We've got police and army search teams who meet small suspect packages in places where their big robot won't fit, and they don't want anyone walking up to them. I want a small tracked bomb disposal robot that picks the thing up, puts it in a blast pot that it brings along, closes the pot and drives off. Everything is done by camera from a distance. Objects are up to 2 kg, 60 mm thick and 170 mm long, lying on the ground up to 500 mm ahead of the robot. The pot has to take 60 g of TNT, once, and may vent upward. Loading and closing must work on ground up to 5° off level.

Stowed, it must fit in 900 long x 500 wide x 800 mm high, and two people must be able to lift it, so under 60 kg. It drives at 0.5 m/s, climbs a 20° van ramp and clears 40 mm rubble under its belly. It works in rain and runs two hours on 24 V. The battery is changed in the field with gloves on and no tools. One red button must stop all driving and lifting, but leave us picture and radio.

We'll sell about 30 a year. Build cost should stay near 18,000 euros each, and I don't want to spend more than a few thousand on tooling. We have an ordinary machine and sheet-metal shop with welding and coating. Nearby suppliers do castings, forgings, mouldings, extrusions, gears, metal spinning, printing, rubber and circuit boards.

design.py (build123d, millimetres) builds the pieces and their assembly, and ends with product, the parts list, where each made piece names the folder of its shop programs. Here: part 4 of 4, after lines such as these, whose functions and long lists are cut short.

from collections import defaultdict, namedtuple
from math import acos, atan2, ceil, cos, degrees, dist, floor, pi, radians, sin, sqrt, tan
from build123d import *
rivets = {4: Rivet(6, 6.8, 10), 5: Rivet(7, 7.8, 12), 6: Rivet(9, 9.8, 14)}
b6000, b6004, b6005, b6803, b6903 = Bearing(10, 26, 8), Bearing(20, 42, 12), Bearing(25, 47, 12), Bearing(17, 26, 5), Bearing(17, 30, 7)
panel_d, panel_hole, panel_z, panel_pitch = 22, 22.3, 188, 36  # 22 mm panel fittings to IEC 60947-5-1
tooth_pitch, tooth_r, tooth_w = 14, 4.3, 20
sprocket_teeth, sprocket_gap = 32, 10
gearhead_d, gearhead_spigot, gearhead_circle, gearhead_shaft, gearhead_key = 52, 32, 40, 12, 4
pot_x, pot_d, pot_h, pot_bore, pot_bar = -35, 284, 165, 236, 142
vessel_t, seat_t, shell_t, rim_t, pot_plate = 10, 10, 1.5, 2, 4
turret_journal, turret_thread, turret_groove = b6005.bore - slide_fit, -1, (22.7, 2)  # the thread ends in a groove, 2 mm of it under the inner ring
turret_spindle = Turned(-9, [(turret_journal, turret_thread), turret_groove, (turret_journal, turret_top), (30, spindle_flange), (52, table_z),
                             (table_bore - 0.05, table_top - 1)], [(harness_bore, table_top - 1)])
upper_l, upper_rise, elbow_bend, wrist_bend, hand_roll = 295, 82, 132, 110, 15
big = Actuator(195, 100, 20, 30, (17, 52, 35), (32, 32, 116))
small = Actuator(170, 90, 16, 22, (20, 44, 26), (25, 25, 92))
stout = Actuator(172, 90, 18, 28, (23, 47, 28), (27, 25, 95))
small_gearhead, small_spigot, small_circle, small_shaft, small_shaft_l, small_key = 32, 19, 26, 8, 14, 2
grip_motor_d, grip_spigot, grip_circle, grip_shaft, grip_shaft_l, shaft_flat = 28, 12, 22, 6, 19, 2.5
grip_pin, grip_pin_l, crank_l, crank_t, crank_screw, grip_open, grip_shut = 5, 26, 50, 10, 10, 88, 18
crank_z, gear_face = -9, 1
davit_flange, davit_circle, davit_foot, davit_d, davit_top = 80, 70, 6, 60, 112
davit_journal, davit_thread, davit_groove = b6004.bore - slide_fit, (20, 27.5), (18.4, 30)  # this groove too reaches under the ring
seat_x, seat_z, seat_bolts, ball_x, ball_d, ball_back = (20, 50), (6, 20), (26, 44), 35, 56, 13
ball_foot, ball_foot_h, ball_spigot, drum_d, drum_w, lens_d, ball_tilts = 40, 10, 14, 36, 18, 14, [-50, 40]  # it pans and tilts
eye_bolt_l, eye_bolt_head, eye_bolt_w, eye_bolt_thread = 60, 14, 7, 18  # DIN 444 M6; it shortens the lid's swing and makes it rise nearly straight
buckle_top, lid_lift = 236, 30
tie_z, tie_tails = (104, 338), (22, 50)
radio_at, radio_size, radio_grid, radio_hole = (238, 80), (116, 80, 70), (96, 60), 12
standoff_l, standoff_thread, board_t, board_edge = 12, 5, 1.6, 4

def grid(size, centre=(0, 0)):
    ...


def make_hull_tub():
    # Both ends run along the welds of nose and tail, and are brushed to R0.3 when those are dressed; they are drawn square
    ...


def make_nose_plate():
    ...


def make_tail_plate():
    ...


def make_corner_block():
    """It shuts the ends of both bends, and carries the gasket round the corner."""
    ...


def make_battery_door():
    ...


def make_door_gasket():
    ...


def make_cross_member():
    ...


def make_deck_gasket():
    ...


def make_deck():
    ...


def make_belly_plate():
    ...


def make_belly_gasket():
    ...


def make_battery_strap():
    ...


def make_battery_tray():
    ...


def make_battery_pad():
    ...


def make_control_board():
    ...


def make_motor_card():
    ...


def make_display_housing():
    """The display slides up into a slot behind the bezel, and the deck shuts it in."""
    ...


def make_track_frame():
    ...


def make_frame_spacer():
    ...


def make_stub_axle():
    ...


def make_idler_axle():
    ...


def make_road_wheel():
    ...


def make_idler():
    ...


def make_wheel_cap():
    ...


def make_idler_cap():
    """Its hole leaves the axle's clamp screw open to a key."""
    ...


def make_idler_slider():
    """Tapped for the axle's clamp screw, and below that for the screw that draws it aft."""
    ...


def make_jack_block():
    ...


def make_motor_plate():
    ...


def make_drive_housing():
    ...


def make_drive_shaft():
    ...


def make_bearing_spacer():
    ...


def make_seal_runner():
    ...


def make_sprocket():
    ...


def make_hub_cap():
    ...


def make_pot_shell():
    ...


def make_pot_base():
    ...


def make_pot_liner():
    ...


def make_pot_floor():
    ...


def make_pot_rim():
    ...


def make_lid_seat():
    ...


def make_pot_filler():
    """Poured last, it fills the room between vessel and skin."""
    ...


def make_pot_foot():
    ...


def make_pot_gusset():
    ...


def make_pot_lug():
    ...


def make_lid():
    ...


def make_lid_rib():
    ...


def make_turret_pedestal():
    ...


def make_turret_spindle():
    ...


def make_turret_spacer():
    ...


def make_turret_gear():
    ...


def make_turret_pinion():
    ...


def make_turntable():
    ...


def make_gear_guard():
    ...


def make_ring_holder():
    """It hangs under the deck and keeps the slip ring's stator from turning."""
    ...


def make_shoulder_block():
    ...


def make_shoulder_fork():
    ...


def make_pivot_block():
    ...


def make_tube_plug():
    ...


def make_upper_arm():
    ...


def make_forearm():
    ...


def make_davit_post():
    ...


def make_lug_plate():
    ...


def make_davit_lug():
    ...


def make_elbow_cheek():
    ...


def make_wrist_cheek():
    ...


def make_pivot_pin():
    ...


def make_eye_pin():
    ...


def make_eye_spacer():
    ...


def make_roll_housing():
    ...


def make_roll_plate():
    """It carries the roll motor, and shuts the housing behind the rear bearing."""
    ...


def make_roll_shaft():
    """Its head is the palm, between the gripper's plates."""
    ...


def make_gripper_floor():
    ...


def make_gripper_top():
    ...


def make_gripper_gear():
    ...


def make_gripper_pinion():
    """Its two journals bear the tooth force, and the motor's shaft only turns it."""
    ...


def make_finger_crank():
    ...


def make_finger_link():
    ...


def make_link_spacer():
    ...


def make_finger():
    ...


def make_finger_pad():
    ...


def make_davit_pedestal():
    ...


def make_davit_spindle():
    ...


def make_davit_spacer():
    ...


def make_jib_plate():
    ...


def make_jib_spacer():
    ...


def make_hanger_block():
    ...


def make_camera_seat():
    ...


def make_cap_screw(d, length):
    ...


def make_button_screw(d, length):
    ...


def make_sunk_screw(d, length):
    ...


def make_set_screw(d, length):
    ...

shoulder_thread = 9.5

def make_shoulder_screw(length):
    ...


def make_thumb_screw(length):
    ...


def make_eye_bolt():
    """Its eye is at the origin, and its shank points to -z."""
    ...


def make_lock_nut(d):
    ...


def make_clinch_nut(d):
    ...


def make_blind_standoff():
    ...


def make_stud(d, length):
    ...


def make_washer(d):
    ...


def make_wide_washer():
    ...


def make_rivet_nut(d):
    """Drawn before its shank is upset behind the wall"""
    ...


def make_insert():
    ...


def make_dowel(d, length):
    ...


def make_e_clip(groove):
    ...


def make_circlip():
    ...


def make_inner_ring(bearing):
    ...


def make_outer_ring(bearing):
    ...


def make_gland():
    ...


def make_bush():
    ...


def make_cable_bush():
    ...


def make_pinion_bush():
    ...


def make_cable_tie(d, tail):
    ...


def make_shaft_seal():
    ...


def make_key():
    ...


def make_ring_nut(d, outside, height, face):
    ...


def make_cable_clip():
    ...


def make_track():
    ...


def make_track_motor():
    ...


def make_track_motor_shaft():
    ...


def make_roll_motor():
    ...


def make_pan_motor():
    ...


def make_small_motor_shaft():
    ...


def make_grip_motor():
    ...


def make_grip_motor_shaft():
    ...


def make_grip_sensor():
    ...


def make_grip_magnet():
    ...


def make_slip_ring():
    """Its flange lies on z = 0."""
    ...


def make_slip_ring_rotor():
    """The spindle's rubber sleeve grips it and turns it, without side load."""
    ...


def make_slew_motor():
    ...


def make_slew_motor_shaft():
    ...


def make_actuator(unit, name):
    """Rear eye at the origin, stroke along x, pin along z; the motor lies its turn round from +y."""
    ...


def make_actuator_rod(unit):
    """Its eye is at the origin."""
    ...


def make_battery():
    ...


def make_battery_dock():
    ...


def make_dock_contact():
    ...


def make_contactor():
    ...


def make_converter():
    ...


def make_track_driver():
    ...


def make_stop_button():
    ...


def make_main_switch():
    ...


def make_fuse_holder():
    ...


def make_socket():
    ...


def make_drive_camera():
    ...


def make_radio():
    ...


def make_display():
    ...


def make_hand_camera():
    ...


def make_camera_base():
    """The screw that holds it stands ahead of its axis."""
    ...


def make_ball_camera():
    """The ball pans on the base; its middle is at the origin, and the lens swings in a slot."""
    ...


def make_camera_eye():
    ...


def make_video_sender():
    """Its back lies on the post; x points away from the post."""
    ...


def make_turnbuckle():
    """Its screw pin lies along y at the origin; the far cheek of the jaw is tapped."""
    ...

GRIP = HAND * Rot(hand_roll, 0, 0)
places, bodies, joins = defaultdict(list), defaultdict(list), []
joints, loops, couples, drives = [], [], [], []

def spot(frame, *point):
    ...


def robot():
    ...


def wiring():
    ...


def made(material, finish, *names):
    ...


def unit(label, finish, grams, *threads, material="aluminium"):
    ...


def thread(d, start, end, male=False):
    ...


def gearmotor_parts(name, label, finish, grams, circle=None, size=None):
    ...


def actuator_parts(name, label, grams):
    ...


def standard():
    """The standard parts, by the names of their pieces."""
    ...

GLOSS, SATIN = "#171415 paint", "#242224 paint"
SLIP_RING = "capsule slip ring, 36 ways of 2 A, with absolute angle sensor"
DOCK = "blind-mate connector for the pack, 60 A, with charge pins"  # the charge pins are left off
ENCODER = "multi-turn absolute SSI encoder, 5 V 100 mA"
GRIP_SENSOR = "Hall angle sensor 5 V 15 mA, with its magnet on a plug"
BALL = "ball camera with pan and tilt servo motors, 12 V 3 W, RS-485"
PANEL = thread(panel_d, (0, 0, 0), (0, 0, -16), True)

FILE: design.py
def pieces():
    table = {
        **standard(),
        **made("aluminium 5052-H32", GLOSS, "Hull tub", "Nose plate", "Tail plate", "Corner block", "Cross member", "Belly plate", "Battery door"),
        **made("aluminium 5052-H32", "aluminium", "Battery strap", "Battery tray", "Ring holder"),
        **made("aluminium 6061-T6", GLOSS, "Deck", "Track frame"),
        **made("aluminium 6061-T6", SATIN, "Frame spacer", "Jack block", "Motor plate", "Drive housing", "Turret pedestal", "Turntable",
               "Shoulder block", "Shoulder fork", "Pivot block", "Upper arm", "Forearm", "Lug plate", "Elbow cheek", "Wrist cheek", "Roll housing",
               "Roll plate", "Gripper floor", "Gripper top", "Finger crank", "Finger link", "Finger", "Davit pedestal", "Davit post", "Davit lug",
               "Jib plate", "Jib spacer", "Hanger block", "Camera seat"),
        **made("aluminium 6061-T6", "aluminium", "Tube plug"),
        **made("aluminium 6061-T6", "#3b3234 paint", "Sprocket", "Hub cap", "Wheel cap", "Idler cap"),
        **made("acetal (POM)", "#453c3e plastic", "Road wheel"),
        **made("acetal (POM)", "#75686a plastic", "Idler"),
        **made("acetal (POM)", "black plastic", "Eye spacer", "Link spacer"),
        **made("structural steel S355", GLOSS, "Pot liner", "Pot floor", "Lid seat"),
        **made("mild steel S235", GLOSS, "Pot shell", "Pot base", "Pot rim", "Pot foot", "Pot gusset", "Pot lug"),
        **made("mild steel S235", "blackened steel", "Idler slider"),
        **made("steel C45", "blackened steel", "Drive shaft", "Turret spindle", "Turret spacer", "Davit spacer", "Roll shaft"),
        **made("alloy steel 42CrMo4", "blackened steel", "Stub axle", "Idler axle", "Turret gear", "Turret pinion", "Gripper gear", "Gripper pinion"),
        **made("alloy steel 42CrMo4", "nickel", "Pivot pin", "Eye pin"),
        **made("stainless steel 303", "stainless steel", "Bearing spacer", "Seal runner", "Davit spindle"),
        **made("PA12", "#2c2a2e plastic", "Gear guard", "Display housing"),
        **made("foam", "black foam", "Deck gasket", "Belly gasket", "Door gasket", "Battery pad"),
        **made("rubber NR", "black rubber", "Finger pad"),
        **made("FR4", "green plastic", "Control board", "Motor card"),
        "Insert M3": {"bought": "INSERT M3x6"},
        "Blind standoff": unit("blind self-clinching standoff M3 x 12", "steel", 1,
                               thread(3, (0, 0, standoff_l), (0, 0, standoff_l - standoff_thread - 1)), material="steel"),
        **{"Rivet nut" + f" M{d}" * (d > 4): unit(f"thin-head blind rivet nut M{d}, {hole} x {length}", "zinc steel", round(d ** 3 / 60, 1),
                                                  thread(d, (0, 0, -d), (0, 0, -length)), material="steel") for d, (hole, _, length) in rivets.items()},
        "Pot filler": unit("rigid polyurethane pour foam, 250 kg/m3", "#d9c98f foam", 780, material="foam"),
        **{name: unit("lid of aramid cloth in epoxy, 216 x 3, with a bonded rib, painted", GLOSS, grams, material="aramid laminate")
           for name, grams in (("Lid", 150), ("Lid rib", 12))},
        "Circlip": {**unit("retaining ring DIN 471 17 x 1", "blackened steel", 0.8, material="spring steel"), "flexible": True},
        "Bush": unit("flanged sintered bronze bush 12 x 16 x 12, flange 20 x 2", "bronze", 10, material="bronze"),
        "Pinion bush": unit("sintered bronze bush 10 x 12 x 4", "bronze", 1, material="bronze"),
        **{f"Shoulder screw 6x{length}": unit(f"shoulder screw ISO 7379 6 x {length}, M5, class 12.9", "blackened steel", round(4 + 0.22 * length),
                                              thread(5, (0, 0, -length), (0, 0, -length - shoulder_thread), True), material="steel")
           for length in (30, 40)},
        **{f"Thumb screw M5x{length}": unit(f"knurled thumb screw DIN 464 M5 x {length}", "blackened steel", 15,
                                            thread(5, (0, 0, 0), (0, 0, -length), True), material="steel") for length in (10, 16)},
        "Eye bolt": unit("eye bolt DIN 444 M6 x 60, class 8.8", "blackened steel", 18,
                         thread(6, (0, 0, eye_bolt_thread - eye_bolt_l), (0, 0, -eye_bolt_l), True), material="steel"),
        "Wide washer": unit("washer ISO 7093 M5, 300 HV", "zinc steel", 1.5, material="steel"),
        "Shaft seal": unit("radial shaft seal 25 x 42 x 7 NBR", "black rubber", 12, material="rubber NBR"),
        "Key": unit("parallel key DIN 6885 B 6 x 6 x 12", "steel", 3, material="steel"),
        "Lock nut KM4": unit("bearing lock nut KM4, M20 x 1", "steel", 19, thread(20, (0, 0, 0), (0, 0, 6)), material="steel"),
        "Lock nut KM5": unit("bearing lock nut KM5, M25 x 1.5", "steel", 28, thread(25, (0, 0, 0), (0, 0, 7)), material="steel"),
        "Panel nut": unit("ring nut M22 x 1", "black plastic", 2, thread(panel_d, (0, 0, 0), (0, 0, 5)), material="PA6"),
        "Cable clip": unit("nylon cable clip 12 mm", "black plastic", 1, material="PA6"),
        "Cable bush": unit("rubber cable sleeve 16 x 20, grommet for a 16 mm hole", "black rubber", 2, material="rubber EPDM"),
        "Long tie": unit("nylon cable tie 3.6 x 250", "#d8d0c4 plastic", 1, material="PA6"),
        "Short tie": unit("nylon cable tie 3.6 x 100", "#d8d0c4 plastic", 0.5, material="PA6"),
        "Turnbuckle": unit("jaw and eye turnbuckle M5, for a screw pin", "blackened steel", 45,
                           thread(5, (0, pot_plate / 2, 0), (0, 7, 0)), material="steel"),
        "Track": unit("endless corded rubber track, 60 wide, 109 teeth of 14 mm pitch, with guide horns", "#2e2829 rubber", 1300, material="rubber"),
        "Slip ring": unit(SLIP_RING, "aluminium", 85),
        "Slip ring rotor": unit(SLIP_RING, "black plastic", 15, material="PA6"),
        **gearmotor_parts("Track motor", "brushless gear motor 24 V 150 W, 40:1, with encoder and spring brake", "#55585c paint", 1350,
                          gearhead_circle, 5),
        **gearmotor_parts("Slew motor", "DC gear motor 24 V 30 W, 340:1, 10 Nm, with spring brake and a slip clutch set to 16 Nm", SATIN, 720),
        **gearmotor_parts("Roll motor", f"DC gear motor 24 V 10 W, self-locking 400:1, 3 Nm, with {ENCODER}", SATIN, 320, small_circle, 3),
        **gearmotor_parts("Pan motor", f"DC gear motor 24 V 10 W, 400:1, 3 Nm, with spring brake and {ENCODER}", SATIN, 370, small_circle, 3),
        **gearmotor_parts("Grip motor", "DC gear motor 24 V 6 W, self-locking 720:1, 5 Nm", SATIN, 210, grip_circle, 3),
        "Grip sensor": unit(GRIP_SENSOR, "black plastic", 4, material="PA6"),
        "Grip magnet": unit(GRIP_SENSOR, "black plastic", 1, material="PA6"),
        **actuator_parts("Shoulder", "linear actuator 24 V 40 W, 1800 N, 100 stroke, side motor", 900),
        **actuator_parts("Elbow", "linear actuator 24 V 40 W, 1800 N, 100 stroke", 900),
        **actuator_parts("Wrist", "linear actuator 24 V 15 W, 500 N, 90 stroke", 380),
        **actuator_parts("Lift", "linear actuator 24 V 15 W, 400 N, 90 stroke, side motor", 450),
        "Battery": unit("lithium battery pack 24 V 20 Ah with protection board and thermistor", "#24467a plastic", 2900, material="ABS"),
        "Battery dock": unit(DOCK, "black plastic", 45, material="PA6"),
        "Dock contact": unit(DOCK, "brass", 8, material="brass"),
        **{f"Fuse {amps} A": unit(f"sealed panel fuse holder, 22 mm, with {amps} A fuse 10 x 38", "black plastic", 35, PANEL, material="PA6")
           for amps in (40, 10, 5)},
        "Contactor": unit("contactor 50 A, coil 12 V 2 W", "#3a3a3c plastic", 150, material="PA6"),
        "Converter": unit("DC converter 24 V to 12 V 60 W", "aluminium", 140),
        "Track driver": unit("dual brushless motor driver 24 V 2 x 20 A with encoder inputs and an enable input", "#a8281e paint", 320),
        "Stop button": unit("latching mushroom stop switch, 22 mm, 24 V 5 A", "#b8231c plastic", 45, PANEL, material="PA6"),
        "Main switch": unit("rotary main switch, 22 mm, 24 V 50 A", "black plastic", 50, PANEL, material="PA6"),
        "Tether socket": unit("sealed panel socket, 22 mm, 8 poles", "nickel", 30, PANEL, material="brass"),
        "Charge socket": unit("sealed panel socket, 22 mm, 2 poles, 10 A", "nickel", 30, PANEL, material="brass"),
        "Drive camera": unit("flush-mount camera 12 V 1 W", SATIN, 30, PANEL),
        "Hand camera": unit("miniature camera 12 V 1 W", SATIN, 25),
        "Camera base": unit(BALL, GLOSS, 30, thread(6, (ball_back, 0, 0), (ball_back, 0, ball_foot_h - 1)), material="ABS"),
        "Ball camera": unit(BALL, GLOSS, 70, material="ABS"),
        "Camera eye": unit(BALL, SATIN, 25, material="ABS"),
        "Video sender": unit("video transmitter 12 V 5 W with aerial", GLOSS, 160),
        "Radio": unit("command radio 12 V 6 W with aerial", "#141a2c paint", 450, *[thread(4, (x, y, 0), (x, y, 9)) for x, y in grid(radio_grid)]),
        "Display": unit("battery display module 12 V 0.5 W", "#6262dc plastic", 30, material="PC"),
    }

    table["Turret spindle"]["threads"] = [thread(b6005.bore, (0, 0, turret_spindle.start), (0, 0, turret_thread), True)]
    table["Davit spindle"]["threads"] = [thread(b6004.bore, *((0, 0, z) for z in davit_thread), True)]
    return table


def copies(piece, shape):
    return [at * shape for at in places[piece]]


if __name__ == "__main__":
    order = robot()
    assembly = Compound(children=[
        *copies("Hull tub", make_hull_tub()),  # Hull tub
        *copies("Nose plate", make_nose_plate()),  # Nose plate
        *copies("Tail plate", make_tail_plate()),  # Tail plate
        *copies("Corner block", make_corner_block()),  # Corner block
        *copies("Cross member", make_cross_member()),  # Cross member
        *copies("Belly plate", make_belly_plate()),  # Belly plate
        *copies("Belly gasket", make_belly_gasket()),  # Belly gasket
        *copies("Control board", make_control_board()),  # Control board
        *copies("Motor card", make_motor_card()),  # Motor card
        *copies("Battery strap", make_battery_strap()),  # Battery strap
        *copies("Battery pad", make_battery_pad()),  # Battery pad
        *copies("Battery tray", make_battery_tray()),  # Battery tray
        *copies("Battery door", make_battery_door()),  # Battery door
        *copies("Door gasket", make_door_gasket()),  # Door gasket
        *copies("Motor plate", make_motor_plate()),  # Motor plate
        *copies("Drive housing", make_drive_housing()),  # Drive housing
        *copies("Drive shaft", make_drive_shaft()),  # Drive shaft
        *copies("Bearing spacer", make_bearing_spacer()),  # Bearing spacer
        *copies("Seal runner", make_seal_runner()),  # Seal runner
        *copies("Track frame", make_track_frame()),  # Track frame
        *copies("Jack block", make_jack_block()),  # Jack block
        *copies("Stub axle", make_stub_axle()),  # Stub axle
        *copies("Idler slider", make_idler_slider()),  # Idler slider
        *copies("Idler", make_idler()),  # Idler
        *copies("Idler axle", make_idler_axle()),  # Idler axle
        *copies("Idler cap", make_idler_cap()),  # Idler cap
        *copies("Wheel cap", make_wheel_cap()),  # Wheel cap
        *copies("Road wheel", make_road_wheel()),  # Road wheel
        *copies("Frame spacer", make_frame_spacer()),  # Frame spacer
        *copies("Sprocket", make_sprocket()),  # Sprocket
        *copies("Hub cap", make_hub_cap()),  # Hub cap
        *copies("Deck", make_deck()),  # Deck
        *copies("Turret pedestal", make_turret_pedestal()),  # Turret pedestal
        *copies("Turret spacer", make_turret_spacer()),  # Turret spacer
        *copies("Turret gear", make_turret_gear()),  # Turret gear
        *copies("Turret spindle", make_turret_spindle()),  # Turret spindle
        *copies("Ring holder", make_ring_holder()),  # Ring holder
        *copies("Display housing", make_display_housing()),  # Display housing
        *copies("Deck gasket", make_deck_gasket()),  # Deck gasket
        *copies("Pot liner", make_pot_liner()),  # Pot liner
        *copies("Pot floor", make_pot_floor()),  # Pot floor
        *copies("Lid seat", make_lid_seat()),  # Lid seat
        *copies("Pot rim", make_pot_rim()),  # Pot rim
        *copies("Pot shell", make_pot_shell()),  # Pot shell
        *copies("Pot base", make_pot_base()),  # Pot base
        *copies("Pot foot", make_pot_foot()),  # Pot foot
        *copies("Pot gusset", make_pot_gusset()),  # Pot gusset
        *copies("Pot lug", make_pot_lug()),  # Pot lug
        *copies("Pot filler", make_pot_filler()),  # Pot filler
        *copies("Lid", make_lid()),  # Lid
        *copies("Lid rib", make_lid_rib()),  # Lid rib
        *copies("Davit pedestal", make_davit_pedestal()),  # Davit pedestal
        *copies("Davit spacer", make_davit_spacer()),  # Davit spacer
        *copies("Davit spindle", make_davit_spindle()),  # Davit spindle
        *copies("Davit post", make_davit_post()),  # Davit post
        *copies("Pivot block", make_pivot_block()),  # Pivot block
        *copies("Davit lug", make_davit_lug()),  # Davit lug
        *copies("Eye spacer", make_eye_spacer()),  # Eye spacer
        *copies("Eye pin", make_eye_pin()),  # Eye pin
        *copies("Camera seat", make_camera_seat()),  # Camera seat
        *copies("Jib plate", make_jib_plate()),  # Jib plate
        *copies("Jib spacer", make_jib_spacer()),  # Jib spacer
        *copies("Hanger block", make_hanger_block()),  # Hanger block
        *copies("Pivot pin", make_pivot_pin()),  # Pivot pin
        *copies("Turntable", make_turntable()),  # Turntable
        *copies("Gear guard", make_gear_guard()),  # Gear guard
        *copies("Shoulder block", make_shoulder_block()),  # Shoulder block
        *copies("Shoulder fork", make_shoulder_fork()),  # Shoulder fork
        *copies("Turret pinion", make_turret_pinion()),  # Turret pinion
        *copies("Upper arm", make_upper_arm()),  # Upper arm
        *copies("Lug plate", make_lug_plate()),  # Lug plate
        *copies("Forearm", make_forearm()),  # Forearm
        *copies("Tube plug", make_tube_plug()),  # Tube plug
        *copies("Elbow cheek", make_elbow_cheek()),  # Elbow cheek
        *copies("Roll shaft", make_roll_shaft()),  # Roll shaft
        *copies("Roll housing", make_roll_housing()),  # Roll housing
        *copies("Roll plate", make_roll_plate()),  # Roll plate
        *copies("Gripper floor", make_gripper_floor()),  # Gripper floor
        *copies("Finger", make_finger()),  # Finger
        *copies("Finger pad", make_finger_pad()),  # Finger pad
        *copies("Finger crank", make_finger_crank()),  # Finger crank
        *copies("Finger link", make_finger_link()),  # Finger link
        *copies("Gripper gear", make_gripper_gear()),  # Gripper gear
        *copies("Link spacer", make_link_spacer()),  # Link spacer
        *copies("Gripper top", make_gripper_top()),  # Gripper top
        *copies("Gripper pinion", make_gripper_pinion()),  # Gripper pinion
        *copies("Wrist cheek", make_wrist_cheek()),  # Wrist cheek
        *copies("Ball camera", make_ball_camera()),  # Ball camera
        *copies("Battery", make_battery()),  # Battery
        *copies("Battery dock", make_battery_dock()),  # Battery dock
        *copies("Blind standoff", make_blind_standoff()),  # Blind standoff
        *copies("Bright screw M4x14", make_button_screw(4, 14)),  # Bright screw M4x14
        *copies("Bright screw M6x25", make_button_screw(6, 25)),  # Bright screw M6x25
        *copies("Bush", make_bush()),  # Bush
        *copies("Button screw M4x12", make_button_screw(4, 12)),  # Button screw M4x12
        *copies("Button screw M4x35", make_button_screw(4, 35)),  # Button screw M4x35
        *copies("Button screw M4x5", make_button_screw(4, 5)),  # Button screw M4x5
        *copies("Button screw M4x8", make_button_screw(4, 8)),  # Button screw M4x8
        *copies("Button screw M5x10", make_button_screw(5, 10)),  # Button screw M5x10
        *copies("Button screw M6x16", make_button_screw(6, 16)),  # Button screw M6x16
        *copies("Button screw M6x20", make_button_screw(6, 20)),  # Button screw M6x20
        *copies("Button screw M6x30", make_button_screw(6, 30)),  # Button screw M6x30
        *copies("Cable bush", make_cable_bush()),  # Cable bush
        *copies("Cable clip", make_cable_clip()),  # Cable clip
        *copies("Camera base", make_camera_base()),  # Camera base
        *copies("Camera eye", make_camera_eye()),  # Camera eye
        *copies("Cap screw M3x10", make_cap_screw(3, 10)),  # Cap screw M3x10
        *copies("Cap screw M3x6", make_cap_screw(3, 6)),  # Cap screw M3x6
        *copies("Cap screw M4x35", make_cap_screw(4, 35)),  # Cap screw M4x35
        *copies("Cap screw M5x14", make_cap_screw(5, 14)),  # Cap screw M5x14
        *copies("Cap screw M5x25", make_cap_screw(5, 25)),  # Cap screw M5x25
        *copies("Cap screw M5x40", make_cap_screw(5, 40)),  # Cap screw M5x40
        *copies("Cap screw M5x45", make_cap_screw(5, 45)),  # Cap screw M5x45
        *copies("Cap screw M5x65", make_cap_screw(5, 65)),  # Cap screw M5x65
        *copies("Cap screw M6x14", make_cap_screw(6, 14)),  # Cap screw M6x14
        *copies("Cap screw M6x20", make_cap_screw(6, 20)),  # Cap screw M6x20
        *copies("Charge socket", make_socket()),  # Charge socket
        *copies("Circlip", make_circlip()),  # Circlip
        *copies("Clinch nut M5", make_clinch_nut(5)),  # Clinch nut M5
        *copies("Clinch nut M6", make_clinch_nut(6)),  # Clinch nut M6
        *copies("Contactor", make_contactor()),  # Contactor
        *copies("Converter", make_converter()),  # Converter
        *copies("Display", make_display()),  # Display
        *copies("Dock contact", make_dock_contact()),  # Dock contact
        *copies("Dowel 5x26", make_dowel(5, 26)),  # Dowel 5x26
        *copies("Drive camera", make_drive_camera()),  # Drive camera
        *copies("E-clip 6", make_e_clip(6)),  # E-clip 6
        *copies("E-clip 7", make_e_clip(7)),  # E-clip 7
        *copies("E-clip 9", make_e_clip(9)),  # E-clip 9
        *copies("Elbow actuator", make_actuator(big, "elbow")),  # Elbow actuator
        *copies("Elbow rod", make_actuator_rod(big)),  # Elbow rod
        *copies("Eye bolt", make_eye_bolt()),  # Eye bolt
        *copies("Fuse 10 A", make_fuse_holder()),  # Fuse 10 A
        *copies("Fuse 40 A", make_fuse_holder()),  # Fuse 40 A
        *copies("Fuse 5 A", make_fuse_holder()),  # Fuse 5 A
        *copies("Gland M12", make_gland()),  # Gland M12
        *copies("Grip magnet", make_grip_magnet()),  # Grip magnet
        *copies("Grip motor", make_grip_motor()),  # Grip motor
        *copies("Grip motor shaft", make_grip_motor_shaft()),  # Grip motor shaft
        *copies("Grip sensor", make_grip_sensor()),  # Grip sensor
        *copies("Hand camera", make_hand_camera()),  # Hand camera
        *copies("Inner ring 6000", make_inner_ring(b6000)),  # Inner ring 6000
        *copies("Inner ring 6004", make_inner_ring(b6004)),  # Inner ring 6004
        *copies("Inner ring 6005", make_inner_ring(b6005)),  # Inner ring 6005
        *copies("Inner ring 6803", make_inner_ring(b6803)),  # Inner ring 6803
        *copies("Inner ring 6903", make_inner_ring(b6903)),  # Inner ring 6903
        *copies("Insert M3", make_insert()),  # Insert M3
        *copies("Key", make_key()),  # Key
        *copies("Lift actuator", make_actuator(stout, "lift")),  # Lift actuator
        *copies("Lift rod", make_actuator_rod(stout)),  # Lift rod
        *copies("Lock nut KM4", make_ring_nut(20, 32, 6, 26)),  # Lock nut KM4
        *copies("Lock nut KM5", make_ring_nut(25, 38, 7, 31)),  # Lock nut KM5
        *copies("Lock nut M4", make_lock_nut(4)),  # Lock nut M4
        *copies("Lock nut M5", make_lock_nut(5)),  # Lock nut M5
        *copies("Long tie", make_cable_tie(davit_d, tie_tails[0])),  # Long tie
        *copies("Main switch", make_main_switch()),  # Main switch
        *copies("Outer ring 6000", make_outer_ring(b6000)),  # Outer ring 6000
        *copies("Outer ring 6004", make_outer_ring(b6004)),  # Outer ring 6004
        *copies("Outer ring 6005", make_outer_ring(b6005)),  # Outer ring 6005
        *copies("Outer ring 6803", make_outer_ring(b6803)),  # Outer ring 6803
        *copies("Outer ring 6903", make_outer_ring(b6903)),  # Outer ring 6903
        *copies("Pan motor", make_pan_motor()),  # Pan motor
        *copies("Pan motor shaft", make_small_motor_shaft()),  # Pan motor shaft
        *copies("Panel nut", make_ring_nut(panel_d, 31, 5, 29)),  # Panel nut
        *copies("Pinion bush", make_pinion_bush()),  # Pinion bush
        *copies("Radio", make_radio()),  # Radio
        *copies("Rivet nut", make_rivet_nut(4)),  # Rivet nut
        *copies("Rivet nut M5", make_rivet_nut(5)),  # Rivet nut M5
        *copies("Rivet nut M6", make_rivet_nut(6)),  # Rivet nut M6
        *copies("Roll motor", make_roll_motor()),  # Roll motor
        *copies("Roll motor shaft", make_small_motor_shaft()),  # Roll motor shaft
        *copies("Set screw M5x5", make_set_screw(5, 5)),  # Set screw M5x5
        *copies("Shaft seal", make_shaft_seal()),  # Shaft seal
        *copies("Short tie", make_cable_tie(6, tie_tails[1])),  # Short tie
        *copies("Shoulder actuator", make_actuator(big, "shoulder")),  # Shoulder actuator
        *copies("Shoulder rod", make_actuator_rod(big)),  # Shoulder rod
        *copies("Shoulder screw 6x30", make_shoulder_screw(30)),  # Shoulder screw 6x30
        *copies("Shoulder screw 6x40", make_shoulder_screw(40)),  # Shoulder screw 6x40
        *copies("Slew motor", make_slew_motor()),  # Slew motor
        *copies("Slew motor shaft", make_slew_motor_shaft()),  # Slew motor shaft
        *copies("Slip ring", make_slip_ring()),  # Slip ring
        *copies("Slip ring rotor", make_slip_ring_rotor()),  # Slip ring rotor
        *copies("Stop button", make_stop_button()),  # Stop button
        *copies("Stud M4x15", make_stud(4, 15)),  # Stud M4x15
        *copies("Sunk screw M3x10", make_sunk_screw(3, 10)),  # Sunk screw M3x10
        *copies("Sunk screw M3x12", make_sunk_screw(3, 12)),  # Sunk screw M3x12
        *copies("Sunk screw M3x16", make_sunk_screw(3, 16)),  # Sunk screw M3x16
        *copies("Sunk screw M4x20", make_sunk_screw(4, 20)),  # Sunk screw M4x20
        *copies("Sunk screw M5x20", make_sunk_screw(5, 20)),  # Sunk screw M5x20
        *copies("Sunk screw M6x16", make_sunk_screw(6, 16)),  # Sunk screw M6x16
        *copies("Tether socket", make_socket()),  # Tether socket
        *copies("Thumb screw M5x10", make_thumb_screw(10)),  # Thumb screw M5x10
        *copies("Thumb screw M5x16", make_thumb_screw(16)),  # Thumb screw M5x16
        *copies("Track", make_track()),  # Track
        *copies("Track driver", make_track_driver()),  # Track driver
        *copies("Track motor", make_track_motor()),  # Track motor
        *copies("Track motor shaft", make_track_motor_shaft()),  # Track motor shaft
        *copies("Turnbuckle", make_turnbuckle()),  # Turnbuckle
        *copies("Video sender", make_video_sender()),  # Video sender
        *copies("Washer M6", make_washer(6)),  # Washer M6
        *copies("Wide washer", make_wide_washer()),  # Wide washer
        *copies("Wrist actuator", make_actuator(small, "wrist")),  # Wrist actuator
        *copies("Wrist rod", make_actuator_rod(small)),  # Wrist rod
    ])
    product = {
        "name": "Tracked explosive disposal robot",
        "yearly": 30,
        "pieces": pieces(),
        "bodies": bodies,
        "joins": joins,
        "joints": joints,
        "loops": loops,
        "couples": couples,
        "drives": drives,
        "tools": [{"on": "Gripper top-1", "at": spot(GRIP, 200, 0, crank_z + crank_t / 2), "payload_kg": 2}],
        "rolls": {"along": [1, 0, 0], "wheels": []},
        # Rails: 24 V from the 20 Ah pack's dock, fused at 40 A, through the main switch; 24 V behind the contactor for the track driver, and through
        # a 10 A fuse for the motor cards and the brakes; 12 V 5 A from the converter, which has a 5 A fuse ahead of the contactor; 5 V from the
        # regulator on each board. The 12 V rail keeps logic and sensors alive through a stop, and each branch that leaves the control board has a
        # resettable fuse of its own. The negative leads meet at the track driver.
        # Track motors (8 A, 16 A peak) and their encoders: track driver, one 7 mm cable each.
        # Card 1: turret and shoulder. Card 2: elbow and wrist. Card 3: wrist roll and gripper. Card 4: davit pan and lift. One 4 mm cable carries
        # each motor's leads and its absolute sensor, so no axis needs homing: SSI on two RS-422 pairs for turret, roll and pan, and a wiper or
        # Hall sensor for the rest. Each card makes 5 V 1 A in a step-down module, and feeds each sensor through a 0.35 A resettable fuse. The
        # turret's angle is read at the slip ring, behind the slip clutch. The arm takes 35 of the ring's 36 ways.
        # Each bridge chops at a current that a resistor on the control board sets: 2 A for turret, shoulder and elbow, 0.75 A for wrist and lift,
        # 0.62 A for roll and pan, and 0.29 A for the gripper, which are their peak torques. The cards read each shunt, and so set the grip.
        # Brakes of both tracks (0.3 A each), turret and pan (0.1 A each): an output each on the control board, and a 3 mm cable; on the arm, the
        # motor's. Wrist roll, gripper and the actuators lock themselves.
        # The stop button lies in series with the coils of contactor and stop relay, and with a transistor that a timer holds on only while the
        # controller pulses it. Either cuts the bus, and the relay's contacts then take the supply off every brake and the enable off the track
        # driver, and switch 6.8 ohm across the bus, which takes the 9 J of the rolling robot. A 30 V suppressor clamps the bus until they have.
        # Radio, display, cameras and video sender each have a 12 V plug on the control board. The ball camera's lead, with the RS-485 pair that
        # aims it, loops through the sender and down its cable; the board picks one of the three pictures and drives the sender and the tether
        # with it, each from its own amplifier.
        # Sockets on the control board differ in series or pin count, unless they have supply and ground on the same pins.
        # The tether carries commands and video, and no power. The charge socket goes through the dock to the pack's own protected input.
        "cables": wiring(),
        "order": order,
        # The gripper's plates are clamped on their palm, and the holes for dowels, bushes and bolts are drilled and reamed through both in line.
        "tolerances": {"together": [["Gripper top", "Gripper floor"]]},
        "show": [
            {"move": {"roll": sprocket_teeth * tooth_pitch / 2, "right track": 180, "left track": 180, "shoulder": 10, "elbow": 10}, "seconds": 0.8},
            {"move": {"turret": -45, "elbow": 22}, "seconds": 0.4},
            {"move": {"turret": -180, "elbow": 50, "wrist": 60, "wrist roll": -hand_roll, "lift": lid_lift}, "seconds": 1},
            {"move": {"shoulder": -58, "elbow": 43, "wrist": 85, "pan": 100, "camera pan": -94, "camera tilt": -30}, "seconds": 1},
            {"move": {"grip": -50}, "seconds": 0.5},
            {"move": {"shoulder": -4, "elbow": 58, "wrist": 25, "wrist roll": 90 - hand_roll}, "seconds": 0.9},
            {"move": {"turret": -12, "camera pan": -120, "camera tilt": -32}, "seconds": 1},
            {"move": {"shoulder": -7, "elbow": 32, "wrist": 46}, "seconds": 0.6},
            {"move": {"grip": -20}, "seconds": 0.4},
        ],
        # The mass and the running time are estimates.
        "spec": {"grams": 55000, "volts": 24, "run_hours": 2, "loads": [{"in": "Pot liner-1", "bar": pot_bar}]},
    }
